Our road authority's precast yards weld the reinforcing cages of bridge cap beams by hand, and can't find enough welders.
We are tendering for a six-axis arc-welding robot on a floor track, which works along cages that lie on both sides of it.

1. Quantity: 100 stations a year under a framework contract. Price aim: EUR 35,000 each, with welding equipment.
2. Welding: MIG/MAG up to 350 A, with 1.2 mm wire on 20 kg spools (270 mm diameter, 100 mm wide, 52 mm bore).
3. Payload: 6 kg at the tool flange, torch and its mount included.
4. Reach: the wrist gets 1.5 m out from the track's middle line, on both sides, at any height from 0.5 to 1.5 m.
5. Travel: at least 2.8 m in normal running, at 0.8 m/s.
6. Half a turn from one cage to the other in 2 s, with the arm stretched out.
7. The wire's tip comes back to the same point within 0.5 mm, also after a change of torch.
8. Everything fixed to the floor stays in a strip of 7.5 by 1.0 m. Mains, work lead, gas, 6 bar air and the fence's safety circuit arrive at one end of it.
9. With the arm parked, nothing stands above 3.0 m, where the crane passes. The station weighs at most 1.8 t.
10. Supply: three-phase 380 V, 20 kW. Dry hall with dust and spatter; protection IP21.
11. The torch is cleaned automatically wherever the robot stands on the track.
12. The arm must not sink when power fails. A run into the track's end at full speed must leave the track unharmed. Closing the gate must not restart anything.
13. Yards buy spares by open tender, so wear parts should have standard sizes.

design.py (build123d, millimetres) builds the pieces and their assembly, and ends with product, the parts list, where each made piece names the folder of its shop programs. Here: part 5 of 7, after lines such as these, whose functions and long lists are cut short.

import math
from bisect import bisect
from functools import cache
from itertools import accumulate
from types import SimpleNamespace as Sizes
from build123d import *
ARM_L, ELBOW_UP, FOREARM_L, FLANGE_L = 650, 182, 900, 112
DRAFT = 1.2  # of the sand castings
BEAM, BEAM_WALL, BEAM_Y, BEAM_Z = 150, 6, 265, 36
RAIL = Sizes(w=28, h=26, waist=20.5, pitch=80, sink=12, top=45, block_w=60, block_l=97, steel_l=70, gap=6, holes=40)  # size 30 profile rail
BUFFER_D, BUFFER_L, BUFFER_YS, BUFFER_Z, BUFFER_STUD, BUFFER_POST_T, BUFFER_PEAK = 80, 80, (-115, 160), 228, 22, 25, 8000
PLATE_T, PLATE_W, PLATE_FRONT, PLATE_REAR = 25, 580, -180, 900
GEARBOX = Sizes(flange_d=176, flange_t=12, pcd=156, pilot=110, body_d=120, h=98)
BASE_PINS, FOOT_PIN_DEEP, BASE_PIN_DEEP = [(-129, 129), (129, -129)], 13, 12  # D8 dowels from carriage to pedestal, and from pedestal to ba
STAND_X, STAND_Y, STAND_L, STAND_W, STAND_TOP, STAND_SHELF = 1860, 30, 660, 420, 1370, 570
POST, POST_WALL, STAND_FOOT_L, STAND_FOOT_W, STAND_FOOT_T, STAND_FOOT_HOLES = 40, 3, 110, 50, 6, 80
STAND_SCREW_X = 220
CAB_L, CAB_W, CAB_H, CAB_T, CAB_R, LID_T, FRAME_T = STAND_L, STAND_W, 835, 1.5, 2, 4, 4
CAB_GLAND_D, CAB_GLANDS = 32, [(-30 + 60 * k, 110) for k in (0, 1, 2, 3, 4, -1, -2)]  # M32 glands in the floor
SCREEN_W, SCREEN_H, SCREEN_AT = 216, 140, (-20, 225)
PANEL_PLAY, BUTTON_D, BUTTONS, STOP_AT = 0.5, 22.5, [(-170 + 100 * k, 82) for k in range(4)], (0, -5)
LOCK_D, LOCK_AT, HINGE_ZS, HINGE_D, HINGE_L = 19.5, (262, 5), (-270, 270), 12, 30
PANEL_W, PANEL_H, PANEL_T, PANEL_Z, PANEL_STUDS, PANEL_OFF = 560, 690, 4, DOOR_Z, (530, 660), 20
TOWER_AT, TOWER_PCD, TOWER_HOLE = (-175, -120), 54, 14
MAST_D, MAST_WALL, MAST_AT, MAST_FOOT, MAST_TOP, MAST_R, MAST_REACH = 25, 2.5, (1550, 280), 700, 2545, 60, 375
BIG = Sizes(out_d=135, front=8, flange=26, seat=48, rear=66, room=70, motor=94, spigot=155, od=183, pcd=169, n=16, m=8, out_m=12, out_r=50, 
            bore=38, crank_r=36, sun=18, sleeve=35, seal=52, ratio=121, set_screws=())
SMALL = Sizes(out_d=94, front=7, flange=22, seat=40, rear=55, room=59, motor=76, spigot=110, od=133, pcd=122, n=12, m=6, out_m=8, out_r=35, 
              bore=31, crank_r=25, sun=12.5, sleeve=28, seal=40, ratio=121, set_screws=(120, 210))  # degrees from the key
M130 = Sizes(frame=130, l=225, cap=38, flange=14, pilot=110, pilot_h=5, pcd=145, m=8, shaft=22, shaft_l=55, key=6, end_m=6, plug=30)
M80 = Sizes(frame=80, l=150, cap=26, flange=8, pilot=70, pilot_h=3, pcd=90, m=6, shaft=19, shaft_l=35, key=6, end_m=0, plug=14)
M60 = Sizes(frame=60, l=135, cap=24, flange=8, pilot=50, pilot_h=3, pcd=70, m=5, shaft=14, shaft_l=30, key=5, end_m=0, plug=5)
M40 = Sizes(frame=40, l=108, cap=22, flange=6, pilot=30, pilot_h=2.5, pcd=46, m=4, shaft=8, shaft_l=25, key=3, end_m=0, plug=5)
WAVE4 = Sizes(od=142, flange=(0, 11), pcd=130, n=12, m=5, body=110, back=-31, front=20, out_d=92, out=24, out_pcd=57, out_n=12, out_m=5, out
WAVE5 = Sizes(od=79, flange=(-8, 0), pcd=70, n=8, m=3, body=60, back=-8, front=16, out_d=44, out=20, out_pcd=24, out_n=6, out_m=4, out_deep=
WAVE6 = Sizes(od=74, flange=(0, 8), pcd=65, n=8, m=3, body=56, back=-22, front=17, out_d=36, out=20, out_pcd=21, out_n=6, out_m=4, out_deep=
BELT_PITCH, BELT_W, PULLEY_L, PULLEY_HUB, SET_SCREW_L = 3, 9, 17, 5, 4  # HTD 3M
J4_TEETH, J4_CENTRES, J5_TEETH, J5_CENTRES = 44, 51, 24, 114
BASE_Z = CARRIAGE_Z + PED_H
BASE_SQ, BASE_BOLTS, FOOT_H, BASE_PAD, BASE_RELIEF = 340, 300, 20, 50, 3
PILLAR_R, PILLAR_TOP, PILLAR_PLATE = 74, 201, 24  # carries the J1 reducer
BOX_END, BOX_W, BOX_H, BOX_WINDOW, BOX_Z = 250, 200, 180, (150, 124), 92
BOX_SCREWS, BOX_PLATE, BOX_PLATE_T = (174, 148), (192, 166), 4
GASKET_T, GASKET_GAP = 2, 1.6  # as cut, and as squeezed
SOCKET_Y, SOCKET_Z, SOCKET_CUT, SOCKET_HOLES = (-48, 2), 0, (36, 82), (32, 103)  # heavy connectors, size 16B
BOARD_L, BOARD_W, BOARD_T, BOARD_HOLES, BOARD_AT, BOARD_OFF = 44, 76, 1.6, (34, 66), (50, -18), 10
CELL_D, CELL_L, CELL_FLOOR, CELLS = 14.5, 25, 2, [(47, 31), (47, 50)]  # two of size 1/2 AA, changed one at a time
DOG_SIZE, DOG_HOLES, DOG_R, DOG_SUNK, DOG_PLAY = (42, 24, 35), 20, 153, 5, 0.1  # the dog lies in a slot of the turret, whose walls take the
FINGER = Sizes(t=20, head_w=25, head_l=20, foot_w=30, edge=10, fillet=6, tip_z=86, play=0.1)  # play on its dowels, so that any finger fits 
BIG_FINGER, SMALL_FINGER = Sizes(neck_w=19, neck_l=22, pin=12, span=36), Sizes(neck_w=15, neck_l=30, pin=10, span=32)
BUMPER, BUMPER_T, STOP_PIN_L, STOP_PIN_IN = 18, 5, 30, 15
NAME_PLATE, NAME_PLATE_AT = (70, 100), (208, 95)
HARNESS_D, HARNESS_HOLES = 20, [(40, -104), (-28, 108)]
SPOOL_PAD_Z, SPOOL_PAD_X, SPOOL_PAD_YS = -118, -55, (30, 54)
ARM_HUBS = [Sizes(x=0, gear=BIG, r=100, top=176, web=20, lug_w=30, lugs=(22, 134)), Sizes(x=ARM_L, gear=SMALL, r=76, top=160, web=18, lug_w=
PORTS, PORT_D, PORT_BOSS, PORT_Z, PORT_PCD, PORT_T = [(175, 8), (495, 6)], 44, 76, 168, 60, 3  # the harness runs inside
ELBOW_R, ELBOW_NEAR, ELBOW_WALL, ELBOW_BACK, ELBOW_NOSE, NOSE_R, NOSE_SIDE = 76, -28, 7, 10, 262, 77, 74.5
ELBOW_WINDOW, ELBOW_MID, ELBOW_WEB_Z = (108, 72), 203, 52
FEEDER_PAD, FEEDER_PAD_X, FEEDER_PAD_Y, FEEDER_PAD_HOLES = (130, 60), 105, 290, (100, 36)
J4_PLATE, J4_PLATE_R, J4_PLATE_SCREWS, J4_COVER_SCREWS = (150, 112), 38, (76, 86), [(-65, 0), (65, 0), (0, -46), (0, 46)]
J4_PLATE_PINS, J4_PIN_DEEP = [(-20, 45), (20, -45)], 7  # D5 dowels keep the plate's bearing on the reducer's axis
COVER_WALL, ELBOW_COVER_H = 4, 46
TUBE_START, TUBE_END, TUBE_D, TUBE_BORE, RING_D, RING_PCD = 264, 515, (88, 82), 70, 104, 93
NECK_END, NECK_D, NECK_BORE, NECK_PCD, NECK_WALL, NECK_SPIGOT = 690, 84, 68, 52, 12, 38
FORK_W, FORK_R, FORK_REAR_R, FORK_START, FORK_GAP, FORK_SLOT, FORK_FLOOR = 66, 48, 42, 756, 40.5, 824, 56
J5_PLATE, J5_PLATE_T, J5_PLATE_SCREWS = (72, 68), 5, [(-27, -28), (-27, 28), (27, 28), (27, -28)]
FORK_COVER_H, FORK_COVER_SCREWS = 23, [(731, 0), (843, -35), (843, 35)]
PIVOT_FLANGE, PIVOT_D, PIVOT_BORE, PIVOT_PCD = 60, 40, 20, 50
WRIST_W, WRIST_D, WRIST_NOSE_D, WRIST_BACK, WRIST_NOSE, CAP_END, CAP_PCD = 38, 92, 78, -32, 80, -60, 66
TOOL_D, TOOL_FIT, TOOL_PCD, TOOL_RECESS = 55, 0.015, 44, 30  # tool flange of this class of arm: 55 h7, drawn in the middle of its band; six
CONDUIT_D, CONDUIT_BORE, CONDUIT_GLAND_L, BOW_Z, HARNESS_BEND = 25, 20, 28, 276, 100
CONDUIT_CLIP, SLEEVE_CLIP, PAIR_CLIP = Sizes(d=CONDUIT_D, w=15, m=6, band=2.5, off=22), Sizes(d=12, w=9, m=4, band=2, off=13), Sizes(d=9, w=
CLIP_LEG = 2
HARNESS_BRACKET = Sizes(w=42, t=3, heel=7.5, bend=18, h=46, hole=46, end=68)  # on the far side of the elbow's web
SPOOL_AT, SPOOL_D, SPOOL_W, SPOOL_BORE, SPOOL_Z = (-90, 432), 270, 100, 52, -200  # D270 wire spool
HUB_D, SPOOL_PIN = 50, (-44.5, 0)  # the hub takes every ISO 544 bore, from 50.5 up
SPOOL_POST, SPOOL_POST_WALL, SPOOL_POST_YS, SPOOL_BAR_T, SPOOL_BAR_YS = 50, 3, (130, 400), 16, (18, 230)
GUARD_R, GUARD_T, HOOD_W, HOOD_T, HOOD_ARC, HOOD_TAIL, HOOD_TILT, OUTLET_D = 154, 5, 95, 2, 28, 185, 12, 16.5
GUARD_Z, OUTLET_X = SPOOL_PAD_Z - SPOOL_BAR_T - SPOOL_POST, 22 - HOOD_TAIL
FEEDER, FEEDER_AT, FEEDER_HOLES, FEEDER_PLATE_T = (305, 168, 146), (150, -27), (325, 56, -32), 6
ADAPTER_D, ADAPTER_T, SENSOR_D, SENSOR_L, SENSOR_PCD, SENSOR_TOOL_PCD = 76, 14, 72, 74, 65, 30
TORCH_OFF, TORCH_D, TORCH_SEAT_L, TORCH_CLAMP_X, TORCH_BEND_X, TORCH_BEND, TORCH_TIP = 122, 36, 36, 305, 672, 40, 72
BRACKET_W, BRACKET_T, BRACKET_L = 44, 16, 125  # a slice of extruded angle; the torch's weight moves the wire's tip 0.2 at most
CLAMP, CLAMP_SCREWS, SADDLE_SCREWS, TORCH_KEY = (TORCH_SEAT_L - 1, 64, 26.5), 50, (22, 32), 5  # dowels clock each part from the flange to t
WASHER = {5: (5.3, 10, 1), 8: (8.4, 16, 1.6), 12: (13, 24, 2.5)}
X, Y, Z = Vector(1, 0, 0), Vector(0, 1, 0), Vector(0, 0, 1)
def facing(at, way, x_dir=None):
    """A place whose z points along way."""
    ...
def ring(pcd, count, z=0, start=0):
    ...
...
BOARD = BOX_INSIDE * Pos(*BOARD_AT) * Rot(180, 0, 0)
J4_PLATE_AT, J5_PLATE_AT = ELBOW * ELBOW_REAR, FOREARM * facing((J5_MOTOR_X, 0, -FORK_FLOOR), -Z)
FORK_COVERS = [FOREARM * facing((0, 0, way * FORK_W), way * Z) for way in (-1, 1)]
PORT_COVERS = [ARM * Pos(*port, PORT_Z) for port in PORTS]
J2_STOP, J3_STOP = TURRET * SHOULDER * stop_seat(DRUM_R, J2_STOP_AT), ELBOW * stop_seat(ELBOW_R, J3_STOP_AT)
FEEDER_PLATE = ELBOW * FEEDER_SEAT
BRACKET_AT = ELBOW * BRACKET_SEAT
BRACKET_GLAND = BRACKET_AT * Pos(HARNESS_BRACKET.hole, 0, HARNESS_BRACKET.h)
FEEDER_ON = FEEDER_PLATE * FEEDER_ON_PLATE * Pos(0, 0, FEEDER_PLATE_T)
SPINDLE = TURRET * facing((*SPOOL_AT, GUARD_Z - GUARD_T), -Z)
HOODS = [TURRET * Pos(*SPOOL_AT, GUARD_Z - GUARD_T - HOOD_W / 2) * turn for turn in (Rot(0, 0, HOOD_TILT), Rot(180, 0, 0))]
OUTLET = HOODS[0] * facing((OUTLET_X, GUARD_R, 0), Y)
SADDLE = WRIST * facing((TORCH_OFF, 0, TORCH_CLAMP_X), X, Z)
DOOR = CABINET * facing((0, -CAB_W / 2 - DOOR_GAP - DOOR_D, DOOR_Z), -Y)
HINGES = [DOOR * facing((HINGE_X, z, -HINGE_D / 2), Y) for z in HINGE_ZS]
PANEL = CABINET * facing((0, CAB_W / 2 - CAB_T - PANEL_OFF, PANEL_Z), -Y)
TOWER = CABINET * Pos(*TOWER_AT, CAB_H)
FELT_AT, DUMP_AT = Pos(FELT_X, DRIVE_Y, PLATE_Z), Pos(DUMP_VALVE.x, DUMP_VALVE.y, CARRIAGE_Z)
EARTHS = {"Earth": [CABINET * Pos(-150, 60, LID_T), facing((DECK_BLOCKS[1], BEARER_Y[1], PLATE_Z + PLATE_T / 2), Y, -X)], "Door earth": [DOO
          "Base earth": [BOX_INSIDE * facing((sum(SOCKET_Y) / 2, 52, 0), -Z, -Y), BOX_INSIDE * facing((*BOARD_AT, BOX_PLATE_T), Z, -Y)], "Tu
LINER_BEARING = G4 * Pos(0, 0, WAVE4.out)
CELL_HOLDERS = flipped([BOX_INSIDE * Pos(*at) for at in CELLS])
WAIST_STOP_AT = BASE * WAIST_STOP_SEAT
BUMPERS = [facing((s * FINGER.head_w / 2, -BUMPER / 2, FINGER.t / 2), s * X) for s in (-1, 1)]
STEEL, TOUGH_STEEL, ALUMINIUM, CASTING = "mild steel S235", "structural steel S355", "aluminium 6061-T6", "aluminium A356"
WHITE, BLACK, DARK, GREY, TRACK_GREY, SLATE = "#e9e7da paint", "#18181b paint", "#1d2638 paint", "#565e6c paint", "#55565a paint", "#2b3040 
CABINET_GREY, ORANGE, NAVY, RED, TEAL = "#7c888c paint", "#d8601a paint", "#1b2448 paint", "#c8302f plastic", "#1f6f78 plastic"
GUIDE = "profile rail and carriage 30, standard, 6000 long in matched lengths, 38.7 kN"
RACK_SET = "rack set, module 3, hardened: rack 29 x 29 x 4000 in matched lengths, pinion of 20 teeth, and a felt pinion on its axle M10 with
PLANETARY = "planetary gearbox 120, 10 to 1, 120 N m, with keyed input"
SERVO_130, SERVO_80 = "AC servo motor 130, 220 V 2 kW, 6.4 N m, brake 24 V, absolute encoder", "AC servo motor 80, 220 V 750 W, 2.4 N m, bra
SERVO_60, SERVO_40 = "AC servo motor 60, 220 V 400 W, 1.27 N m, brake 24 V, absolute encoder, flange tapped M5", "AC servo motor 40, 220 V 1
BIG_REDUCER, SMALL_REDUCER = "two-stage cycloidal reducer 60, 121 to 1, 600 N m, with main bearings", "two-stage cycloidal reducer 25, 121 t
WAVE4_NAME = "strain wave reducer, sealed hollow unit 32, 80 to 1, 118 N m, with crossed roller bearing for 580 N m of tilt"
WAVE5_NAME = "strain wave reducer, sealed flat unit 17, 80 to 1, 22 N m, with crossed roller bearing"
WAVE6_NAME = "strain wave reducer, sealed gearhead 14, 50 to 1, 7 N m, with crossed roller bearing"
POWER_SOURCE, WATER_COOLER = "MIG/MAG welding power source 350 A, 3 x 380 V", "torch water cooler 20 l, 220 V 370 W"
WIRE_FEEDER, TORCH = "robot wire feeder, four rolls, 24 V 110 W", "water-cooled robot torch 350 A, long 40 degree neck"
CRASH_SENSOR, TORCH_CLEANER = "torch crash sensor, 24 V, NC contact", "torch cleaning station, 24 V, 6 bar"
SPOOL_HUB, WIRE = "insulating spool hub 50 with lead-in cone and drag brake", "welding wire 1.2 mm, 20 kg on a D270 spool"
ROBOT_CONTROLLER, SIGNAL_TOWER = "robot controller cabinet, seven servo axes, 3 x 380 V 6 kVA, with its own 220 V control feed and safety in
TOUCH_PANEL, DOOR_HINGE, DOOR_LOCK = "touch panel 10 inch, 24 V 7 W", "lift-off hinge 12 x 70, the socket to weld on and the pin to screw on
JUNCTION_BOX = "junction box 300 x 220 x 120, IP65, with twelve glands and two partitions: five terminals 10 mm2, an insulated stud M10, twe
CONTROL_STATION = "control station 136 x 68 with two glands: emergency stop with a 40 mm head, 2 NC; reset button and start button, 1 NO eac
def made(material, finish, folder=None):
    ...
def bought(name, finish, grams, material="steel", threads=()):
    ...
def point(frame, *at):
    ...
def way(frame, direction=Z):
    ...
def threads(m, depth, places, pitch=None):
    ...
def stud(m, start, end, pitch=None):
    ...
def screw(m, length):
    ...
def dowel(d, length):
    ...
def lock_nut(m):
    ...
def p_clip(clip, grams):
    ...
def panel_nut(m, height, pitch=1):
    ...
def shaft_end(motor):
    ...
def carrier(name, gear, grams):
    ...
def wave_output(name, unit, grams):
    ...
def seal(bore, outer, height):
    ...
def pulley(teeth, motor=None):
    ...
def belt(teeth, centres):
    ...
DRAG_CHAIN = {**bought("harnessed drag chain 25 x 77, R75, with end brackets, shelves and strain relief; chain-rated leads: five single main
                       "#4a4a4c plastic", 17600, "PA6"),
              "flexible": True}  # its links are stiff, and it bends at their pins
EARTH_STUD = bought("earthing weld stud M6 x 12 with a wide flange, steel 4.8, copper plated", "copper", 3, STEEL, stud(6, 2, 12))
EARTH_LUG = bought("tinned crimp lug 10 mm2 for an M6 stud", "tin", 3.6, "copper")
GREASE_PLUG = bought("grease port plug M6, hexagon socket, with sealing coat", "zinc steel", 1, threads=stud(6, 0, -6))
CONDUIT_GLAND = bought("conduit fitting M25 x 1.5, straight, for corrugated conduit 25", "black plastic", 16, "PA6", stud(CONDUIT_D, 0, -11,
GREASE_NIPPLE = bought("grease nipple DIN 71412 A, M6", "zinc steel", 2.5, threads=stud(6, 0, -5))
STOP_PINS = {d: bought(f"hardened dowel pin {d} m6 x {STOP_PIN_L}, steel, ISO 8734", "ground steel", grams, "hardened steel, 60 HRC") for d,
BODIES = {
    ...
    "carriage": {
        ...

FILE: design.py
        "Switchgear screw": on(PANEL * Pos(0, 0, PANEL_T + 4), GEAR_SCREWS),
        "Roof bush": [TOWER * Pos(0, 0, -LID_T)],
        "Tower stem": [TOWER],
        "Green lamp": [TOWER * Pos(0, 0, 295)],
        "Amber lamp": [TOWER * Pos(0, 0, 345)],
        "Red lamp": [TOWER * Pos(0, 0, 395)],
        "Tower screw": on(TOWER, ring(TOWER_PCD, 3, 4)),
        "Base": [BASE],
        "Base pin": [Pos(*at, BASE_Z - 14) for at in BASE_PINS],
        "Base bolt": on(BASE, corners(BASE_BOLTS, BASE_BOLTS, FOOT_H)),
        "Name plate": [BASE * Pos(NAME_PLATE_AT[0], -BOX_W / 2 - 3, BASE_RELIEF) * Rot(-DRAFT, 0, 0) * facing((0, 0, NAME_PLATE_AT[1]), -Y)],
        "Drain nipple": [BASE * DRAIN_TOP],
        "Drain union": [BASE * DRAIN_OUT],
        "Union plug": [BASE * DRAIN_OUT * Pos(0, 0, 12)],
        "Box gasket": [BASE * BOX_FACE * Pos(0, 0, (GASKET_GAP - GASKET_T) / 2)],
        "Connector plate": [BOX_INSIDE],
        "Box screw": on(BOX_INSIDE, corners(*BOX_SCREWS, BOX_PLATE_T)),
        "Heavy connector": [BOX_INSIDE * Pos(y, SOCKET_Z, BOX_PLATE_T) for y in SOCKET_Y],
        "Connector screw": on(BOX_INSIDE * Pos(0, 0, BOX_PLATE_T + 5), SOCKET_SCREWS),
        "Base earth stud": EARTHS["Base earth"],
        "Base earth lug": EARTHS["Base earth"],
        "Base earth nut": [p * Pos(0, 0, 3) for p in EARTHS["Base earth"]],
        "Board standoff": on(BOARD, corners(*BOARD_HOLES)),
        "Battery board": [BOARD * Pos(0, 0, BOARD_OFF)],
        "Board screw": on(BOARD, corners(*BOARD_HOLES, BOARD_OFF + BOARD_T)),
        "Cell holder": CELL_HOLDERS,
        "Backup cell": CELL_HOLDERS,
        "Cell screw": flipped(on(BOX_INSIDE * Pos(0, 0, -CELL_FLOOR), CELL_SCREWS)),
        "Waist stop": [WAIST_STOP_AT],
        "Waist stop screw": [WAIST_STOP_AT * finger_screw(BIG_FINGER) * Pos(0, 0, FINGER.t - 10)],
        "Waist stop pin": on(WAIST_STOP_AT * Pos(0, 0, -STOP_PIN_IN), finger_pins(BIG_FINGER)),
        "Waist bumper": on(WAIST_STOP_AT, BUMPERS),
        "J1 carrier": [G1],
        "J1 output screw": flipped(on(G1, output_places(BIG, -PILLAR_PLATE))),
    },
    "pinion": {
        "Gearbox output": [GEARBOX_AT],
        "Pinion": [GEARBOX_AT * Pos(0, 0, PINION_Z)],
        "Pinion washer": [GEARBOX_AT * Pos(0, 0, PINION_Z - 3)],
        "Pinion screw": flipped([GEARBOX_AT * Pos(0, 0, PINION_Z - 3)]),
    },
    "felt pinion": {
        "Felt pinion": [FELT_AT * Pos(0, 0, PINION_Z + PLATE_T)],
    },
    "track rotor": {
        "Gearbox input": [GEARBOX_AT],
        "Track rotor": [MOTOR0],
    },
    "door": {
        "Door": [DOOR],
        "Hinge socket": HINGES,
        "Door earth stud": EARTHS["Door earth"],
        "Door earth lug": EARTHS["Door earth"],
        "Door earth nut": [p * Pos(0, 0, 3) for p in EARTHS["Door earth"]],
        "Screen": [DOOR * Pos(*SCREEN_AT)],
        "Screen glass": [DOOR * Pos(SCREEN_AT[0], SCREEN_AT[1] + 3, 5)],
        "Push button": [DOOR * Pos(*at) for at in BUTTONS],
        "Stop button": [DOOR * Pos(*STOP_AT)],
        "Button nut": flipped([DOOR * Pos(*at, -CAB_T) for at in (*BUTTONS, STOP_AT)]),
        "Screen clamp": on(DOOR * Pos(*SCREEN_AT), SCREEN_CLAMPS),
        "Lock housing": [DOOR * Pos(*LOCK_AT)],
        "Lock nut": flipped([DOOR * Pos(*LOCK_AT, -CAB_T)]),
    },
    "lock": {
        "Lock cam": [DOOR * Pos(*LOCK_AT)],
        "Lock tongue": [DOOR * Pos(*LOCK_AT)],
        "Tongue screw": flipped([DOOR * Pos(*LOCK_AT, LOCK_BACK - 3)]),
    },
    "turret": {
        "Turret": [TURRET],
        "Waist dog": [TURRET * DOG],
        "Dog screw": on(TURRET * DOG * Pos(0, 0, DOG_SIZE[2] - 10), DOG_SCREWS),
        "Large seal carrier": [g * Pos(0, 0, BIG.room) for g in (G1, G2)],
        "Large input seal": flipped([g * Pos(0, 0, BIG.motor - M130.pilot_h - 4) for g in (G1, G2)]),
        "J1 case": [G1],
        "J2 case": [G2],
        "Large oil seal": [g * Pos(0, 0, BIG.front) for g in (G1, G2)],
        "Large O-ring": [g * Pos(0, 0, BIG.seat + 7.5) for g in (G1, G2)],
        "Large case screw": flipped([g * p for g in (G1, G2) for p in case_places(BIG, BIG.flange)]),
        "Harness bush": [TURRET * facing((x, 0, z), Y) for x, z in HARNESS_HOLES],
        "Conduit clip": [TURRET * TURRET_CLIP],
        "Conduit clip screw": [TURRET * TURRET_CLIP * clip_screw(CONDUIT_CLIP, CLIP_LEG)],
        "Turret grease plug": [g * p for g in (G1, G2) for p in grease_places(BIG)],
        "J1 motor": [MOTOR1],
        "J2 motor": [MOTOR2],
        "Large motor screw": [m * p for m in (MOTOR1, MOTOR2) for p in motor_places(M130, M130.flange)],
        "Shoulder stop": [J2_STOP],
        "Shoulder stop screw": [J2_STOP * finger_screw(BIG_FINGER) * Pos(0, 0, FINGER.t - 10)],
        "Shoulder stop pin": on(J2_STOP * Pos(0, 0, -STOP_PIN_IN), finger_pins(BIG_FINGER)),
        "Shoulder bumper": on(J2_STOP, BUMPERS),
        "Spool bar": [TURRET * Pos(SPOOL_PAD_X, 0, SPOOL_PAD_Z - SPOOL_BAR_T)],
        "Spool post": [TURRET * Pos(SPOOL_PAD_X, sum(SPOOL_POST_YS) / 2, GUARD_Z + SPOOL_POST / 2) * Rot(0, 0, 90)],
        "Spool guard": [TURRET * Pos(*SPOOL_AT, GUARD_Z - GUARD_T)],
        "Spool hood": HOODS,
        "Guard liner": [SPINDLE],
        "Spool bar screw": flipped([TURRET * Pos(SPOOL_PAD_X + x, y, SPOOL_PAD_Z - SPOOL_BAR_T) for x in (-13, 13) for y in SPOOL_PAD_YS]),
        "Turret earth stud": EARTHS["Turret earth"],
        "Turret earth lug": EARTHS["Turret earth"],
        "Turret earth nut": [p * Pos(0, 0, 3) for p in EARTHS["Turret earth"]],
        "Wire outlet": [OUTLET],
        "Outlet nut": flipped([OUTLET * Pos(0, 0, -HOOD_T)]),
        "Spool spindle": [SPINDLE],
        "Spindle screw": flipped([SPINDLE * Pos(0, 0, -GUARD_T)]),
    },
    "J1 rotor": {
        "J1 rotor": [MOTOR1],
        "J1 input gear": [MOTOR1 * Pos(0, 0, -BIG.motor)],
        "J1 gear screw": flipped([MOTOR1 * Pos(0, 0, -M130.shaft_l - 14)]),
    },
    "J2 rotor": {
        "J2 rotor": [MOTOR2],
        "J2 input gear": [MOTOR2 * Pos(0, 0, -BIG.motor)],
        "J2 gear screw": flipped([MOTOR2 * Pos(0, 0, -M130.shaft_l - 14)]),
    },
    "spool": {
        "Spool hub": [SPINDLE],
        "Spool nut": [SPINDLE * Pos(0, 0, SPOOL_OFF + SPOOL_W - 10)],
        "Spool": [SPINDLE * Pos(0, 0, SPOOL_OFF)],
        "Wire coil": [SPINDLE * Pos(0, 0, SPOOL_OFF + 3)],
    },
    "upper arm": {
        "Upper arm": [ARM],
        "J2 carrier": [G2_OUT],
        "J3 carrier": [G3_OUT],
        "J2 output washer": flipped(on(G2_OUT, output_places(BIG, -ARM_HUBS[0].web))),
        "J2 output screw": flipped(on(G2_OUT, output_places(BIG, -ARM_HUBS[0].web - WASHER[12][2]))),
        "J3 output washer": flipped(on(G3_OUT, output_places(SMALL, -ARM_HUBS[1].web))),
        "J3 output screw": flipped(on(G3_OUT, output_places(SMALL, -ARM_HUBS[1].web - WASHER[8][2]))),
        "Drain plug": [ARM * Pos(hub.x, 0, hub_floor(hub)) for hub in ARM_HUBS],
        "Port cover": PORT_COVERS,
        "Port gland": [c * Pos(0, 0, PORT_T) for c in PORT_COVERS],
        "Port gland nut": flipped(PORT_COVERS),
        "Port screw": [c * p for c in PORT_COVERS for p in ring(PORT_PCD, 4, PORT_T, 45)],
    },
    "elbow": {
        "Elbow housing": [ELBOW],
        "Small seal carrier": [G3 * Pos(0, 0, SMALL.room)],
        "Small input seal": flipped([G3 * Pos(0, 0, SMALL.motor - M80.pilot_h - 4)]),
        "J3 case": [G3],
        "Small oil seal": [G3 * Pos(0, 0, SMALL.front)],
        "Small O-ring": [G3 * Pos(0, 0, SMALL.seat + 7.5)],
        "Small case screw": flipped(on(G3, case_places(SMALL, SMALL.flange))),
        "Elbow grease plug": on(G3, grease_places(SMALL)),
        "J3 motor": [MOTOR3],
        "J3 motor screw": on(MOTOR3, motor_places(M80, M80.flange)),
        "Elbow stop": [J3_STOP],
        "Elbow stop screw": [J3_STOP * finger_screw(SMALL_FINGER) * Pos(0, 0, FINGER.t - 10)],
        "Elbow stop pin": on(J3_STOP * Pos(0, 0, -STOP_PIN_IN), finger_pins(SMALL_FINGER)),
        "Elbow bumper": on(J3_STOP, BUMPERS),
        "Cable gland": [ELBOW * GLAND_SEAT],
        "Harness bracket": [BRACKET_AT],
        "Harness bracket screw": on(BRACKET_AT * Pos(0, 0, HARNESS_BRACKET.t), BRACKET_SCREWS),
        "Harness bracket nut": flipped(on(BRACKET_AT * Pos(0, 0, J3_MOTOR_Z - 3 - ELBOW_WEB_Z), BRACKET_SCREWS)),
        "Elbow gland": [BRACKET_GLAND],
        "Elbow gland nut": flipped([BRACKET_GLAND * Pos(0, 0, -HARNESS_BRACKET.t)]),
        "J4 housing": [G4],
        "J4 housing screw": on(G4, ring(WAVE4.pcd, WAVE4.n, WAVE4.flange[1])),
        "J4 bearing outer": [J4_PLATE_AT * J4_AXIS_ON_PLATE],
        "J4 motor plate": [J4_PLATE_AT],
        "J4 plate pin": [J4_PLATE_AT * Pos(*at, -10) for at in J4_PLATE_PINS],
        "J4 plate screw": on(J4_PLATE_AT, corners(*J4_PLATE_SCREWS, ELBOW_BACK)),
        "Sleeve clip": [J4_PLATE_AT * PLATE_CLIP],
        "Sleeve clip screw": [J4_PLATE_AT * PLATE_CLIP * clip_screw(SLEEVE_CLIP, CLIP_LEG)],
        "J4 motor": [MOTOR4],
        "J4 motor screw": flipped(on(MOTOR4, motor_places(M60, -ELBOW_BACK))),
        "J4 belt": [J4_PULLEYS[0] * Pos(0, 0, BELT_Z) * Rot(0, 0, 180)],
        "Elbow cover": [J4_PLATE_AT * Pos(0, 0, ELBOW_BACK)],
        "Elbow cover screw": [J4_PLATE_AT * Pos(*at, ELBOW_BACK + 17) for at in J4_COVER_SCREWS],
        "Liner grommet": [J4_PLATE_AT * J4_AXIS_ON_PLATE * Pos(0, 0, ELBOW_BACK + ELBOW_COVER_H - COVER_WALL)],
        "Liner bearing inner": [LINER_BEARING],
        "Cable liner": [FOREARM * ALONG],
        "Feeder plate": [FEEDER_PLATE],
        "Feeder plate screw": on(FEEDER_PLATE, corners(*FEEDER_PAD_HOLES, FEEDER_PLATE_T)),
        "Feeder": [FEEDER_ON],
        "Feeder cover screw": [FEEDER_ON * p * Pos(0, 6) for p in FEEDER_HINGES],
        "Feeder cover": [FEEDER_ON],
        "Feeder latch": [FEEDER_ON],
        "Feeder screw": on(FEEDER_ON * Pos(0, 0, FEEDER_FOOT + 2), FEEDER_EARS),
    },
    "J3 rotor": {
        "J3 rotor": [MOTOR3],
        "J3 input gear": [MOTOR3 * Pos(0, 0, -SMALL.motor)],
        "J3 gear screw": on(MOTOR3 * Pos(0, 0, -SMALL.motor), gear_screw_places(SMALL, M80)),
    },
    "J4 input": {
        "J4 wave generator": [G4],
        "J4 shaft": [FOREARM * ALONG * Rot(0, 0, 180)],
        "J4 shaft screw": flipped(on(G4, ring(WAVE4.in_pcd, 6, WAVE4.in_end - 6))),
        "J4 bearing inner": [J4_PLATE_AT * J4_AXIS_ON_PLATE],
        "J4 pulley": J4_PULLEYS[:1],
        "J4 pulley screw": [J4_PULLEYS[0] * set_screw_place(None)],
    },
    "J4 rotor": {
        "J4 rotor": [MOTOR4],
        "J4 motor pulley": J4_PULLEYS[1:],
        "J4 motor pulley screw": [J4_PULLEYS[1] * set_screw_place(M60)],
    },

    "forearm": {
        "Liner bearing outer": [LINER_BEARING],
        "J4 output": [G4],
        "Forearm tube": [FOREARM * ALONG],
        "Collar plug": on(FOREARM * ALONG, COLLAR_PLUGS),
        "J4 output washer": on(G4, ring(WAVE4.out_pcd, WAVE4.out_n, WAVE4.out + 10)),
        "J4 output screw": on(G4, ring(WAVE4.out_pcd, WAVE4.out_n, WAVE4.out + 10 + WASHER[5][2])),
        "Forearm neck": [FOREARM * ALONG],
        "Neck pin": [FOREARM * ALONG * NECK_PIN * Pos(0, 0, -8)],
        "Neck screw": flipped(on(FOREARM * ALONG, ring(RING_PCD, 8, TUBE_END - 12, 22.5))),
        "Fork": [FOREARM],
        "Fork pin": [FOREARM * ALONG * FORK_PIN * Pos(0, 0, -8)],
        "Fork screw": flipped(on(FOREARM * ALONG, ring(NECK_PCD, 6, NECK_END - NECK_WALL, 30))),
        "J5 housing": [G5],
        "J5 housing screw": flipped(on(G5, ring(WAVE5.pcd, WAVE5.n, WAVE5.flange[0]))),
        "J5 motor plate": [J5_PLATE_AT],
        "J5 plate screw": [J5_PLATE_AT * Pos(*at, J5_PLATE_T) for at in J5_PLATE_SCREWS],
        "J5 motor": [MOTOR5],
        "J5 motor screw": on(MOTOR5, motor_places(M40, M40.flange)[::2]),
        "J5 belt": [J5_PLATE_AT * Pos(0, 0, 9 + BELT_Z)],
        "Wrist pivot": [FOREARM * Pos(FOREARM_L, 0)],
        "Pivot screw": on(FOREARM * Pos(FOREARM_L, 0), ring(PIVOT_PCD, 4, FORK_FLOOR + 5, 45)),
        "Fork clip": [FOREARM * FORK_CLIP],
        "Fork clip screw": [FOREARM * FORK_CLIP * clip_screw(PAIR_CLIP, CLIP_LEG)],
        "J5 bearing inner": [BEND * Pos(0, 0, WRIST_W - 7)],
        "Fork cover": FORK_COVERS,
        "Fork cover screw": [c * Pos(*at, 12) for c in FORK_COVERS for at in FORK_COVER_SCREWS],
    },
    "J5 input": {
        "J5 wave generator": [G5],
        "J5 pulley": J5_PULLEYS[:1],
        "J5 pulley screw": [J5_PULLEYS[0] * set_screw_place(M40)],
    },
    "J5 rotor": {
        "J5 rotor": [MOTOR5],
        "J5 motor pulley": J5_PULLEYS[1:],
        "J5 motor pulley screw": [J5_PULLEYS[1] * set_screw_place(M40)],
    },
    "wrist": {
        "Wrist housing": [WRIST],
        "Wrist tube": [BEND],
        "J5 output": [BEND * Pos(0, 0, -FORK_FLOOR) * Rot(0, 0, 90)],
        "J5 output screw": on(BEND * Rot(0, 0, 90), ring(WAVE5.out_pcd, WAVE5.out_n, -WAVE6.body / 2 - 1)),
        "J5 bearing outer": [BEND * Pos(0, 0, WRIST_W - 7)],
        "J6 housing": [G6],
        "J6 housing screw": on(G6, ring(WAVE6.pcd, WAVE6.n, WAVE6.flange[1], 22.5)),
        "J6 motor": [MOTOR6],
        "J6 motor screw": on(MOTOR6, motor_places(M40, M40.flange)[1::2]),
        "Wrist cap": [WRIST],
        "Cap screw": flipped(on(WRIST, ring(CAP_PCD, 4, WRIST_BACK - 6, 45))),
    },
    "J6 rotor": {
        "J6 rotor": [MOTOR6],
        "J6 wave generator": [G6 * Rot(0, 0, 180)],
    },
    "flange": {
        "J6 output": [G6],
        "Tool flange": [WRIST],
        "Flange pin": [WRIST * FLANGE_PIN * Pos(0, 0, FLANGE_L - 8)],
        "J6 output screw": on(WRIST, ring(WAVE6.out_pcd, WAVE6.out_n, FLANGE_L - 6)),
        "Sensor adapter": [WRIST],
        "Adapter screw": on(WRIST, ring(TOOL_PCD, 6, FLANGE_L + ADAPTER_T - 6, 30)),
        "Crash sensor": [WRIST * Pos(0, 0, FLANGE_L + ADAPTER_T)],
        "Sensor boot": [WRIST * Pos(0, 0, SENSOR_END - 28)],
        "Sensor pin": [WRIST * Pos(SENSOR_PCD / 2, 0, FLANGE_L + ADAPTER_T - 6)],
        "Sensor screw": on(WRIST, ring(SENSOR_PCD, 4, FLANGE_L + ADAPTER_T + 6, 45)),
        "Torch bracket": [WRIST * Pos(BRACKET_LEG, 0, SENSOR_END) * Rot(0, 0, 180)],
        "Bracket pin": [WRIST * Pos(SENSOR_TOOL_PCD / 2, 0, SENSOR_END - 8)],
        "Bracket screw": on(WRIST, ring(SENSOR_TOOL_PCD, 4, SENSOR_END + BRACKET_T, 45)),
        "Clamp saddle": [SADDLE],
        "Saddle pin": [SADDLE * Pos(0, 0, -CLAMP[2] - 8) * SADDLE_PINS[0]],
        "Diamond pin": [WRIST * facing((-SENSOR_PCD / 2, 0, FLANGE_L + ADAPTER_T + 6), -Z), WRIST * Pos(-SENSOR_TOOL_PCD / 2, 0, SENSOR_END - 8), SADDLE * Pos(0, 0, -CLAMP[2] - 8) * SADDLE_PINS[1] * Rot(0, 0, 90)],
        "Torch key pin": [SADDLE * Pos(0, 0, -CLAMP[2])],
        "Saddle screw": flipped(on(SADDLE, corners(*SADDLE_SCREWS, -CLAMP[2] - BRACKET_T))),
        "Clamp cap": flipped([SADDLE]),
        "Clamp screw": [SADDLE * Pos(0, s * CLAMP_SCREWS / 2, CLAMP[2]) for s in (-1, 1)],
        "Torch": [WRIST],
        "Torch sleeve": [WRIST * Pos(TORCH_OFF, 0)],
    },
}

PIECES = {
    # Track
    "Beam": made(STEEL, TRACK_GREY),
    "End plate": made(STEEL, TRACK_GREY),
    "Track tie": made(STEEL, TRACK_GREY),
    "Foot plate": made(STEEL, TRACK_GREY),
    "Rail seat": made(STEEL, TRACK_GREY),
    "Rack seat": made(STEEL, TRACK_GREY),
    "Levelling foot": bought("steel levelling foot M16 x 70, base 66, 2000 kg", "zinc steel", 330, threads=stud(16, 14, 70)),
    "Jack nut": {"bought": "ISO4032 M16"},
    "Floor anchor": bought("resin anchor stud M16", "zinc steel", 88, threads=stud(16, 0, BEAM_Z + 20)),
    "Anchor nut": {"bought": "ISO4032 M16"},
    "Splice pin": dowel(12, 40),
    "Splice bolt": screw(12, 60),
    "Splice nut": lock_nut(12),
    "Buffer post": made(STEEL, TRACK_GREY),
    "Post bolt": screw(12, 65),
    "Post nut": lock_nut(12),
    "Buffer": bought("cellular polyurethane stop buffer 80 x 80, 400 J, stud M12", "black rubber", 400, "rubber", stud(12, 0, -BUFFER_STUD)),
    "Limit flag": made(STEEL, TRACK_GREY),
    "Box shelf": made(STEEL, TRACK_GREY),
    "Trough": made("steel DC01", BLACK),
    "Trough lug": made(STEEL, BLACK),
    "Trough screw": screw(5, 16),
    "Rail": bought(GUIDE, "ground steel", 26800, "bearing steel"),
    "Rail screw": screw(8, 25),
    "Rack": bought(RACK_SET, "blackened steel", 22800),
    "Rack screw": screw(8, 30),
    "Drag chain": DRAG_CHAIN,
    "Chain anchor screw": screw(6, 16),
    "Track junction box": bought(JUNCTION_BOX, "grey plastic", 2100, "PC"),
    "Junction box lid": bought(JUNCTION_BOX, "grey plastic", 380, "PC"),
    "Track box screw": screw(6, 12),
    "Trough nut": lock_nut(6),
    "Track earth stud": EARTH_STUD,
    "Track earth lug": EARTH_LUG,
    "Track earth nut": lock_nut(6),
    "Fence stop button": bought(CONTROL_STATION, "#e0b820 plastic", 260, "PC"),
    "Reset button": bought(CONTROL_STATION, "#1f4fa8 plastic", 25, "PA6"),
    "Start button": bought(CONTROL_STATION, "#1f7a34 plastic", 25, "PA6"),
    # Carriage and its drive
    "Guide block": bought(GUIDE, "ground steel", 880, "bearing steel", threads(8, 11, corners(RAIL.holes, RAIL.holes, RAIL.top)) + threads(6, 7, [BLOCK_PORT])),
    "Block nipple": GREASE_NIPPLE,
    "Carriage plate": made(STEEL, GREY),
    "Buffer striker": made(STEEL, BLACK),
    "Block screw": screw(8, 20),
    "Chain block": made(ALUMINIUM, "aluminium"),
    "Chain screw": screw(8, 30),
    "Chain ear screw": screw(6, 20),
    "Grease block": bought("grease nipple block, two ways, for 6 mm tube", "zinc steel", 190),
    "Grease block screw": screw(6, 30),
    "Felt axle": bought(RACK_SET, "zinc steel", 75, threads=stud(10, 0, PLATE_T)),
    "Dump valve": bought("air dump valve 3/2, G1/4, 10 bar, vents without its 24 V, monitored, with a padlockable knob and a silencer", "aluminium", 520, "aluminium"),
    "Dump valve screw": screw(6, 16),
    "Limit switch": bought("inductive limit switch 24 V, two NC channels, 8 mm range", "#d8b020 plastic", 90, "PBT"),
    "Switch screw": screw(6, 20),
    "Gearbox": bought(PLANETARY, BLACK, 5600, threads=threads(8, 14, motor_places(M130, GEARBOX.h))),
    "Gearbox screw": screw(8, 30),
    "Gearbox output": bought(PLANETARY, "bright steel", 1400, threads=threads(8, 18, flipped([Pos(0, 0, PINION_Z + 1)]))),
    "Pinion": bought(RACK_SET, "bright steel", 540),
    "Pinion washer": bought("shaft end washer 8.4 x 34 x 3", "zinc steel", 20),
    "Pinion screw": screw(8, 20),
    "Felt pinion": bought(RACK_SET, "#b9b29e plastic", 30, "felt"),
    "Pinion guard": made("steel DC01", BLACK),
    "Guard screw": screw(6, 10),
    "Gearbox input": bought(PLANETARY, "bright steel", 450),
    "Track motor": bought(SERVO_130, BLACK, 8400),
    "Track rotor": bought(SERVO_130, "bright steel", 2600, threads=shaft_end(M130)),
    "Track motor screw": screw(8, 25),
    # Pedestal
    "Pedestal foot": made(STEEL, GREY),
    "Pedestal side": made(STEEL, GREY),
    "Pedestal front": made(STEEL, GREY),
    "Pedestal gusset": made(STEEL, GREY),
    "Pedestal rib": made(STEEL, GREY),
    "Pedestal top": made(STEEL, GREY),
    "Pedestal pin": dowel(8, 24),
    "Pedestal screw": screw(12, 40),
    # Deck and what it carries
    "Deck side": made(STEEL, ORANGE),
    "Deck tie": made(STEEL, ORANGE),
    "Deck bearer": made(STEEL, ORANGE),
    "Deck tab": made(STEEL, ORANGE),
    "Deck plate": made(STEEL, ORANGE),
    "Bearer screw": screw(8, 20),
    "Tab screw": screw(12, 30),
    "Cooler tank": bought(WATER_COOLER, "stainless steel", 17000, "stainless steel"),
    "Cooler pump": bought(WATER_COOLER, "#55584c paint", 7000),
    "Cooler screw": screw(6, 10),
    "Welder": bought(POWER_SOURCE, "#2c2d30 paint", 48000),
    "Welder rail": bought(POWER_SOURCE, RED, 600, "ABS"),
    "Welder bumper": bought(POWER_SOURCE, RED, 60, "ABS"),
    "Welder panel": bought(POWER_SOURCE, "#8d9488 plastic", 300, "ABS"),
    "Welder screw": screw(6, 10),
    # Outrigger with the torch cleaner
    "Outrigger": made(STEEL, NAVY),
    "Outrigger screw": screw(10, 25),
    "Cable tie": {**bought("cable tie 4.8 x 300, nylon, 220 N", "white plastic", 2, "PA66"), "flexible": True},
    "Cleaner shelf": made(STEEL, NAVY),
    "Cleaner": bought(TORCH_CLEANER, "#0f5577 paint", 11000, threads=threads(4, 9, CLEANER_TAPS)),
    "Cleaner top": bought(TORCH_CLEANER, "stainless steel", 1200, "stainless steel"),
    "Cleaner valve": bought(TORCH_CLEANER, "aluminium", 350, "aluminium"),
    "Cleaner top screw": screw(4, 10),
    "Valve screw": screw(4, 20),
    "Cleaner screw": screw(6, 10),
    # Stand, mast and controller
    "Stand foot": made(STEEL, SLATE),
    "Stand post": made(STEEL, SLATE),
    "Stand rail": made(STEEL, SLATE),
    "Stand tie": made(STEEL, SLATE),
    "Mast stay": made(STEEL, SLATE),
    "Mast": made(STEEL, SLATE),
    "Stand screw": screw(6, 12),
    "Mast plug": bought("ribbed insert for round tube 25 x 2.5", "black plastic", 3, "polyethylene"),
    "Balancer": bought("spring balancer 3 to 5 kg, 2.5 m rope, eye bolt M6", "#b9b29e paint", 1300, threads=stud(6, MAST_D - 4, MAST_D + 9)),
    "Balancer nut": lock_nut(6),
    "Controller": bought(ROBOT_CONTROLLER, "#5d6675 paint", 62000, threads=threads(8, 10, flipped(on(Pos(0, STAND_Y), corners(2 * STAND_SCREW_X, STAND_W - POST))))),
    "Controller door": bought(ROBOT_CONTROLLER, "#cfcdb4 paint", 7000),
    "Controller handle": bought(ROBOT_CONTROLLER, "black plastic", 120, "PA6"),
    "Main switch": bought(ROBOT_CONTROLLER, "#d0481c plastic", 200, "PA6"),
    "Controller screw": screw(8, 12),
    # Line cabinet
    "Cabinet floor": made(STEEL, CABINET_GREY),
    "Cabinet shell": made("steel DC01", CABINET_GREY),
    "Cabinet frame": made(STEEL, CABINET_GREY),
    "Cabinet roof": made(STEEL, CABINET_GREY),
    "Cabinet screw": screw(8, 20),
    "Cabinet nut": lock_nut(8),
    "Floor gland": bought("cable gland M32 x 1.5, long thread, with a one-hole or multi-hole insert to suit", "grey plastic", 32, "PA6", stud(CAB_GLAND_D, 0, -14, 1.5)),
    "Gland nut": panel_nut(CAB_GLAND_D, 7, 1.5),
    "Earth stud": EARTH_STUD,
    "Earth lug": EARTH_LUG,
    "Earth nut": lock_nut(6),
    "Door seal": bought("self-adhesive EPDM foam seal 10 x 6", "black rubber", 25, "foam"),
    "Side grommet": bought("membrane grommet 44 x 1.5", "black rubber", 10, "rubber"),
    "Isolator": bought("switch-disconnector, 3 poles, 400 V 63 A, shrouded terminals, 22 mm centre mounting", "#3a3a3a plastic", 380, "PA6", stud(22, 0, 10, 1)),
    "Isolator handle": bought("padlockable rotary handle for a disconnector, 22 mm centre mounting", RED, 70, "PA6", threads(22, 12, flipped([Pos()]), 1)),
    "Hinge pin": bought(DOOR_HINGE, CABINET_GREY, 68),
    "Hinge screw": screw(4, 6),
    "Panel spacer": bought("spacer sleeve 6.4 x 12 x 20", "zinc steel", 13),
    "Panel screw": screw(6, 35),
    "Mounting panel": made("galvanised steel DX51D", "zinc steel"),
    "Panel nut": lock_nut(6),
    "Panel earth lug": EARTH_LUG,
    "Panel earth screw": screw(6, 10),
    "DIN rail": bought("top-hat rail EN 60715 TH35 x 7.5, 420 long", "zinc steel", 150),
    "DIN rail screw": screw(4, 6),
    "Main breaker": bought("moulded-case circuit breaker, 3 poles, 400 V 50 A", "#d9d9d2 plastic", 1100, "PA6"),
    "Welder breaker": bought("miniature circuit breaker, 3 poles, 400 V 32 A, curve D", "#d9d9d2 plastic", 350, "PA6"),
    "Controller breaker": bought("miniature circuit breaker, 3 poles, 400 V 16 A, curve D", "#d9d9d2 plastic", 350, "PA6"),
    "Auxiliary breaker": bought("residual-current circuit breaker with overcurrent trip, 2 poles, 230 V 6 A, 30 mA", "#d9d9d2 plastic", 220, "PA6"),
    "Contactor": bought("contactor, 3 poles, 400 V 32 A, coil 24 V, with an NC mirror contact", "#3a3a3a plastic", 520, "PA6"),
    "Safety relay": bought("configurable safety relay 24 V, ten input pairs, with its output module: four relay outputs, instant or delayed", "#e0b820 plastic", 460, "PA6"),
    "Power supply": bought("enclosed power supply 220 V to 24 V 10 A, short-circuit proof", "aluminium", 1000, "aluminium"),
    "Line PLC": bought("PLC 24 V, 24 inputs, 16 outputs", "#505860 plastic", 600, "ABS"),
    "Mains filter": bought("mains filter, 3 phases, 400 V 30 A", "aluminium", 1200, "aluminium"),
    "Terminal row": bought("terminal strip with a cover, 17 ways, 600 V 60 A", "#8a8a86 plastic", 600, "PA6"),
    "Safety terminals": bought("terminal strip, four levels, 64 ways, 250 V 10 A", "#8a8a86 plastic", 380, "PA6"),
    "Switchgear screw": screw(4, 8),
    "Roof bush": bought("barbed rubber cable bush 14 x 4", "black rubber", 1, "rubber"),
    "Tower stem": bought(SIGNAL_TOWER, "#bfc0ac plastic", 350, "ABS"),
    "Green lamp": bought(SIGNAL_TOWER, "#1f7a34 plastic", 60, "PC"),
    "Amber lamp": bought(SIGNAL_TOWER, "#d2691e plastic", 60, "PC"),
    "Red lamp": bought(SIGNAL_TOWER, RED, 60, "PC"),
    "Tower screw": screw(4, 8),
    "Door": made("steel DC01", ORANGE),
    "Hinge socket": bought(DOOR_HINGE, ORANGE, 25),
    "Door earth stud": EARTH_STUD,
    "Door earth lug": EARTH_LUG,
    "Door earth nut": lock_nut(6),
    "Screen": bought(TOUCH_PANEL, "#3b302c plastic", 750, "ABS"),
    "Screen glass": bought(TOUCH_PANEL, "#59655b plastic", 50, "glass"),
    "Push button": bought("industrial push button 22 mm, 1 NO, 24 V", "#6b4a2a plastic", 45, "PA6", stud(22, 0, -14, 1)),
    "Stop button": bought("one-piece emergency stop 22 mm with a 60 mm legend disc, twist release, two NC contacts", RED, 70, "PA6", stud(22, 0, -14, 1)),
    "Button nut": panel_nut(22, 4),
    "Screen clamp": bought("mounting clamp for a touch panel", "zinc steel", 12),
    "Lock housing": bought(DOOR_LOCK, "chrome", 45, "zinc", stud(19, 0, -14, 1)),
    "Lock nut": panel_nut(19, 4),
    "Lock cam": bought(DOOR_LOCK, "chrome", 55, "zinc", threads(5, 10, flipped([Pos(0, 0, LOCK_BACK - 2.5)]))),
    "Lock tongue": bought("cam lock tongue 34 with lead-in ramp, square 8", "zinc steel", 18),
    "Tongue screw": screw(5, 8),
    # Base
    "Base": made("ductile iron", "#1c222c paint"),
    "Base pin": dowel(8, 24),
    "Base bolt": screw(16, 40),
    "Name plate": made("aluminium 5052-H32", "aluminium"),
    "Drain nipple": bought("hose nipple M16 x 1.5, taper thread, for a hose of 10 bore", "brass", 32, "brass", stud(16, 0, -12, 1.5)),
    "Drain union": bought("through-wall hose union M16 x 1.5, taper thread, for a hose of 10 bore, mouth tapped M12 x 1.5", "brass", 52, "brass", stud(16, 0, -13, 1.5) + threads(12, 12, [Pos(0, 0, 12)], 1.5)),
    "Union plug": bought("pipe plug DIN 906 M12 x 1.5, with sealing coat", "zinc steel", 6, threads=stud(12, 0, -10, 1.5)),
    "Box gasket": made("rubber NBR", "black rubber"),
    "Connector plate": made(STEEL, BLACK),
    "Box screw": screw(6, 12),
    "Heavy connector": bought("heavy-duty connector, size 16B, 40 poles, 500 V 16 A, keyed, with hood", "#77786e paint", 520, "aluminium"),
    "Connector screw": screw(4, 10),
    "Base earth stud": EARTH_STUD,
    "Base earth lug": EARTH_LUG,
    "Base earth nut": lock_nut(6),
    "Board standoff": bought("hexagon standoff M3 x 10, male and female", "brass", 2, "brass", stud(3, 0, -BOX_PLATE_T) + threads(3, 7, [Pos(0, 0, BOARD_OFF)])),
    "Battery board": made("FR4", "green plastic"),
    "Board screw": screw(3, 6),
    "Cell holder": bought("battery holder 1/2 AA with spring contacts and a plug-in lead", "black plastic", 6, "PP"),
    "Backup cell": bought("primary lithium cell ER14250, 3.6 V 1.2 Ah", "#5a3a8a plastic", 10),
    "Cell screw": screw(3, 6),
    "Waist stop": made(TOUGH_STEEL, WHITE, "arm_stop"),
    "Waist stop screw": screw(10, 25),
    "Waist stop pin": STOP_PINS[BIG_FINGER.pin],
    "Waist bumper": made("rubber NBR", "black rubber", "stop_bumper"),
    "J1 carrier": carrier(BIG_REDUCER, BIG, 5000),
    "J1 output screw": screw(12, 40),
    # Turret, with the drives of J1 and J2
    "Turret": made("ductile iron", WHITE),
    "Waist dog": made("steel C45", WHITE),
    "Dog screw": screw(10, 40),
    "Large seal carrier": made(ALUMINIUM, "aluminium"),
    "Large input seal": seal(BIG.sleeve, BIG.seal, 7),
    "J1 case": bought(BIG_REDUCER, "blackened steel", 3600, "alloy steel"),
    "J2 case": bought(BIG_REDUCER, "blackened steel", 3600, "alloy steel"),
    "Large oil seal": seal(BIG.out_d, BIG.spigot - 6, 8),
    "Large O-ring": {"bought": "ORING 152x2"},
    "Large case screw": screw(8, 35),
    "Harness bush": bought("barbed rubber cable bush 20 x 20", "black rubber", 2, "rubber"),
    "Conduit clip": p_clip(CONDUIT_CLIP, 18),
    "Conduit clip screw": screw(6, 12),
    "Turret grease plug": GREASE_PLUG,
    "J1 motor": bought(SERVO_130, BLACK, 8400),
    "J2 motor": bought(SERVO_130, BLACK, 8400),
    "Large motor screw": screw(8, 25),
    "J1 rotor": bought(SERVO_130, "bright steel", 2600, threads=shaft_end(M130)),
    "J1 input gear": bought(BIG_REDUCER, "bright steel", 350, "alloy steel"),
    "J1 gear screw": screw(6, 25),
    "J2 rotor": bought(SERVO_130, "bright steel", 2600, threads=shaft_end(M130)),
    "J2 input gear": bought(BIG_REDUCER, "bright steel", 350, "alloy steel"),
    "J2 gear screw": screw(6, 25),
    "Shoulder stop": made(TOUGH_STEEL, WHITE, "arm_stop"),
    "Shoulder stop screw": screw(10, 25),
    "Shoulder stop pin": STOP_PINS[BIG_FINGER.pin],
    "Shoulder bumper": made("rubber NBR", "black rubber", "stop_bumper"),
    # Spool holder
    "Spool bar": made(STEEL, WHITE),
    "Spool post": made(STEEL, WHITE),
    "Spool guard": made(STEEL, WHITE),
    "Spool hood": made("steel DC01", WHITE),
    "Guard liner": made("ABS V0", "#e9e7da plastic"),
    "Spool bar screw": screw(8, 25),
    "Turret earth stud": EARTH_STUD,
    "Turret earth lug": EARTH_LUG,
    "Turret earth nut": lock_nut(6),
    "Wire outlet": bought("insulating bulkhead coupling for a wire conduit, 16 mm hole", "black plastic", 20, "PA6", stud(16, 0, -10, 1)),
    "Outlet nut": bought("insulating wire inlet nut M16 x 1, flared, with ceramic eye", "black plastic", 22, "PA6", threads(16, 9, flipped([Pos()]), 1)),
    "Spool spindle": bought(SPOOL_HUB, "zinc steel", 600, threads=threads(16, 24, flipped([Pos()]))),
    "Spindle screw": screw(16, 25),
    "Spool hub": bought(SPOOL_HUB, "black plastic", 260, "PA6", stud(HUB_D, SPOOL_W - 5, SPOOL_W + 15, 3)),
    "Spool nut": bought("spool retaining nut, 50 x 3", "black plastic", 50, "PA6", threads(HUB_D, 18, [Pos(0, 0, 18)], 3)),
    "Spool": bought(WIRE, "#26262b plastic", 700, "PS"),
    "Wire coil": bought(WIRE, "copper", 20000),
    # Upper arm
    "Upper arm": made(CASTING, WHITE),
    "J2 carrier": carrier(BIG_REDUCER, BIG, 5000),
    "J3 carrier": carrier(SMALL_REDUCER, SMALL, 2000),
    "J2 output washer": {"bought": "ISO7089 M12"},
    "J2 output screw": screw(12, 40),
    "J3 output washer": {"bought": "ISO7089 M8"},
    "J3 output screw": screw(8, 30),
    "Drain plug": bought("pipe plug DIN 906 M16 x 1.5, with sealing coat", "zinc steel", 11, threads=stud(16, 0, -10, 1.5)),
    "Port cover": made("aluminium 5052-H32", WHITE),
    "Port gland": CONDUIT_GLAND,
    "Port gland nut": panel_nut(CONDUIT_D, 5, 1.5),
    "Port screw": screw(4, 10),
    # Elbow, with the drives of J3 and J4 and the wire feeder
    "Elbow housing": made(CASTING, WHITE),
    "Small seal carrier": made(ALUMINIUM, "aluminium"),
    "Small input seal": seal(SMALL.sleeve, SMALL.seal, 7),
    "J3 case": bought(SMALL_REDUCER, "blackened steel", 1650, "alloy steel"),
    "Small oil seal": seal(SMALL.out_d, SMALL.spigot - 6, 8),
    "Small O-ring": {"bought": "ORING 107x2"},
    "Small case screw": screw(6, 30),
    "Elbow grease plug": GREASE_PLUG,
    "J3 motor": bought(SERVO_80, BLACK, 2700),
    "J3 motor screw": screw(6, 16),
    "J3 rotor": bought(SERVO_80, "bright steel", 900),
    "J3 input gear": bought(SMALL_REDUCER, "bright steel", 175, "alloy steel", threads(4, SET_SCREW_L, gear_screw_places(SMALL, M80))),
    "J3 gear screw": {"bought": "ISO4026 M4x4"},
    "Elbow stop": made(TOUGH_STEEL, WHITE),
    "Elbow stop screw": screw(10, 25),
    "Elbow stop pin": STOP_PINS[SMALL_FINGER.pin],
    "Elbow bumper": made("rubber NBR", "black rubber", "stop_bumper"),
    "Cable gland": bought("cable gland M16 x 1.5 with two-hole insert", "black plastic", 8, "PA6", stud(16, 0, -8, 1.5)),
    "Harness bracket": made("steel DC01", WHITE),
    "Harness bracket screw": screw(8, 35),
    "Harness bracket nut": lock_nut(8),
    "Elbow gland": CONDUIT_GLAND,
    "Elbow gland nut": panel_nut(CONDUIT_D, 5, 1.5),
    "J4 housing": bought(WAVE4_NAME, "grey steel", 2250, "alloy steel"),
    "J4 housing screw": screw(5, 20),
    "J4 wave generator": bought(WAVE4_NAME, "bright steel", 300, "alloy steel", threads(3, 7, flipped(ring(WAVE4.in_pcd, 6, WAVE4.in_end)))),
    "J4 shaft": made("steel C45", "blackened steel"),
    "J4 shaft screw": screw(3, 12),
    "J4 bearing inner": {"bought": "BEARING 6805"},
    "J4 bearing outer": {"bought": "BEARING 6805"},
    "J4 pulley": pulley(J4_TEETH),
    "J4 pulley screw": {"bought": "ISO4026 M3x4"},
    "J4 motor plate": made(ALUMINIUM, WHITE),
    "J4 plate pin": dowel(5, 16),
    "J4 plate screw": screw(5, 20),
    "Sleeve clip": p_clip(SLEEVE_CLIP, 5),
    "Sleeve clip screw": screw(4, 8),
    "J4 motor": bought(SERVO_60, BLACK, 1400, threads=threads(5, M60.flange, motor_places(M60, M60.flange))),
    "J4 motor screw": screw(5, 16),
    "J4 rotor": bought(SERVO_60, "bright steel", 450),
    "J4 motor pulley": pulley(J4_TEETH, M60),
    "J4 motor pulley screw": {"bought": "ISO4026 M3x4"},
    "J4 belt": belt(J4_TEETH, J4_CENTRES),
    "Elbow cover": made(CASTING, WHITE),
    "Elbow cover screw": screw(4, 25),
    "Liner grommet": bought("rubber grommet 22 x 16.5 x 4", "black rubber", 3, "rubber"),
    "Liner bearing inner": {"bought": "BEARING 6903"},
    "Liner bearing outer": {"bought": "BEARING 6903"},
    "Cable liner": made("stainless steel 304", "stainless steel"),
    "Feeder plate": made(STEEL, BLACK),
    "Feeder plate screw": screw(6, 16),
    "Feeder": bought(WIRE_FEEDER, "#5c5f60 plastic", 6000, "PA6", threads(4, 8, [p * Pos(0, 6, -4) for p in FEEDER_HINGES])),
    "Feeder cover screw": screw(4, 10),
    "Feeder cover": bought(WIRE_FEEDER, RED, 500, "ABS"),
    "Feeder latch": bought(WIRE_FEEDER, "black plastic", 15, "PA6"),
    "Feeder screw": screw(6, 16),
    # Forearm, with the drive of J5
    "J4 output": wave_output(WAVE4_NAME, WAVE4, 750),
    "Forearm tube": made(CASTING, WHITE),
    "Collar plug": GREASE_PLUG,
    "J4 output washer": {"bought": "ISO7089 M5"},
    "J4 output screw": screw(5, 20),
    "Forearm neck": made(CASTING, DARK),
    "Neck pin": dowel(4, 16),
    "Neck screw": screw(5, 20),
    "Fork": made(CASTING, WHITE),
    "Fork pin": dowel(4, 16),
    "Fork screw": screw(5, 20),
    "J5 housing": bought(WAVE5_NAME, "grey steel", 500, "alloy steel"),
    "J5 housing screw": screw(3, 16),
    "J5 wave generator": bought(WAVE5_NAME, "bright steel", 13, "alloy steel"),
    "J5 pulley": pulley(J5_TEETH, M40),
    "J5 pulley screw": {"bought": "ISO4026 M3x4"},
    "J5 motor plate": made(STEEL, "zinc steel"),
    "J5 plate screw": screw(4, 12),
    "J5 motor": bought(SERVO_40, BLACK, 560),
    "J5 motor screw": screw(4, 10),
    "J5 rotor": bought(SERVO_40, "bright steel", 140),
    "J5 motor pulley": pulley(J5_TEETH, M40),
    "J5 motor pulley screw": {"bought": "ISO4026 M3x4"},
    "J5 belt": belt(J5_TEETH, J5_CENTRES),
    "Wrist pivot": made("steel C45", "blackened steel"),
    "Pivot screw": screw(4, 12),
    "Fork clip": p_clip(PAIR_CLIP, 4),
    "Fork clip screw": screw(4, 8),
    "J5 bearing inner": {"bought": "BEARING 6805"},
    "Fork cover": made(CASTING, DARK),
    "Fork cover screw": screw(4, 20),
    # Wrist, with the drive of J6
    "Wrist housing": made(ALUMINIUM, WHITE),
    "Wrist tube": made(ALUMINIUM, "aluminium"),
    "J5 output": wave_output(WAVE5_NAME, WAVE5, 170),
    "J5 output screw": screw(4, 14),
    "J5 bearing outer": {"bought": "BEARING 6805"},
    "J6 housing": bought(WAVE6_NAME, "blackened steel", 450, "alloy steel", threads(4, 8, flipped(motor_places(M40, WAVE6.back)[::2]))),
    "J6 housing screw": screw(3, 16),
    "J6 motor": bought(SERVO_40, BLACK, 560),
    "J6 motor screw": screw(4, 12),
    "J6 rotor": bought(SERVO_40, "bright steel", 140),
    "J6 wave generator": bought(WAVE6_NAME, "bright steel", 35, "alloy steel"),
    "Wrist cap": made(ALUMINIUM, WHITE),
    "Cap screw": screw(3, 12),
    # Tool flange and torch
    "J6 output": wave_output(WAVE6_NAME, WAVE6, 110),
    "Tool flange": made("alloy steel 42CrMo4", "blackened steel"),
    "Flange pin": dowel(4, 16),
    "J6 output screw": screw(4, 12),
    "Sensor adapter": made("phenolic laminate", "black plastic"),
    "Adapter screw": screw(4, 16),
    "Crash sensor": bought(CRASH_SENSOR, "aluminium", 620, "aluminium", threads(5, 12, ring(SENSOR_TOOL_PCD, 4, SENSOR_L, 45))),
    "Sensor boot": bought(CRASH_SENSOR, TEAL, 30, "PU"),
    "Sensor pin": dowel(4, 12),
    "Sensor screw": screw(4, 16),
    "Torch bracket": made(ALUMINIUM, "aluminium"),
    "Bracket pin": dowel(4, 16),
    "Bracket screw": screw(5, 25),
    "Clamp saddle": made(ALUMINIUM, "aluminium"),
    "Saddle pin": dowel(4, 16),
    "Diamond pin": bought("hardened dowel pin 4 m6 x 16, steel, ground, with a diamond head 3.98", "ground steel", 1.3, "hardened steel, 60 HRC"),
    "Torch key pin": dowel(TORCH_KEY, 12),
    "Saddle screw": screw(5, 25),
    "Clamp cap": made(ALUMINIUM, "aluminium"),
    "Clamp screw": screw(5, 45),
    "Torch": bought(TORCH, "nickel", 1000, "brass"),
    "Torch sleeve": bought(TORCH, TEAL, 150, "PA6"),
}

AT = {name: places for group in BODIES.values() for name, places in group.items()}


# ---- Lists for the product
def each(name, part=0, parts=1):
    """The copies of a piece, or one of several equal parts of them."""
    count = len(AT[name]) // parts
    return [f"{name}-{k + 1}" for k in range(part * count, (part + 1) * count)]


def place_of(copy):
    name, _, number = copy.rpartition("-")
    return AT[name][int(number) - 1]


def joined(name, other, how, count=1):
    """Each copy of a piece with the nearest copies of another."""
    apart = lambda a, b: math.dist(point(place_of(a), 0, 0, 1), point(place_of(b), 0, 0, 1))
    return [[a, b, how] for a in each(name) for b in sorted(each(other), key=lambda b: apart(a, b))[:count]]


def put(copies, along=Z, travel=80):
    """Steps that bring copies in, each along a direction of its own frame; a plain name stands for all its copies."""
    steps = {}
    for copy in each(copies) if isinstance(copies, str) else copies:
        steps.setdefault(tuple(way(place_of(copy), along)), []).append(copy)
    return [{"put": names, "from": list(direction), "travel": travel} for direction, names in steps.items()]


def unit(names, direction, travel):
    """One step for the parts of a bought unit, or for a group."""
    return [{"put": [copy for name in names for copy in (each(name) if name in AT else [name])], "from": list(direction), "travel": travel}]


def group(name, *steps):
    return [{"group": name, "steps": [step for some in steps for step in some]}]


def hinge(name, parent, moves, frame, limits=None, pose=0, **more):
    return {"name": name, "type": "hinge", "on": parent, "moves": moves, "at": point(frame), "axis": way(frame), **({"range": [v - pose for v in limits]} if limits else {}), **more}


def reduced(rotor, joint, ratio, first, second):
    return {"follows": rotor, "drive": joint, "ratio": ratio, "between": [f"{first}-1", f"{second}-1"], "unit": True}


def drive(joint, rated, peak, speed):
    name = joint.capitalize()
    return {"joint": joint, "by": [f"{name} motor-1", f"{name} rotor-1"], "rated": rated, "peak": peak, "speed": speed, "brake": True}
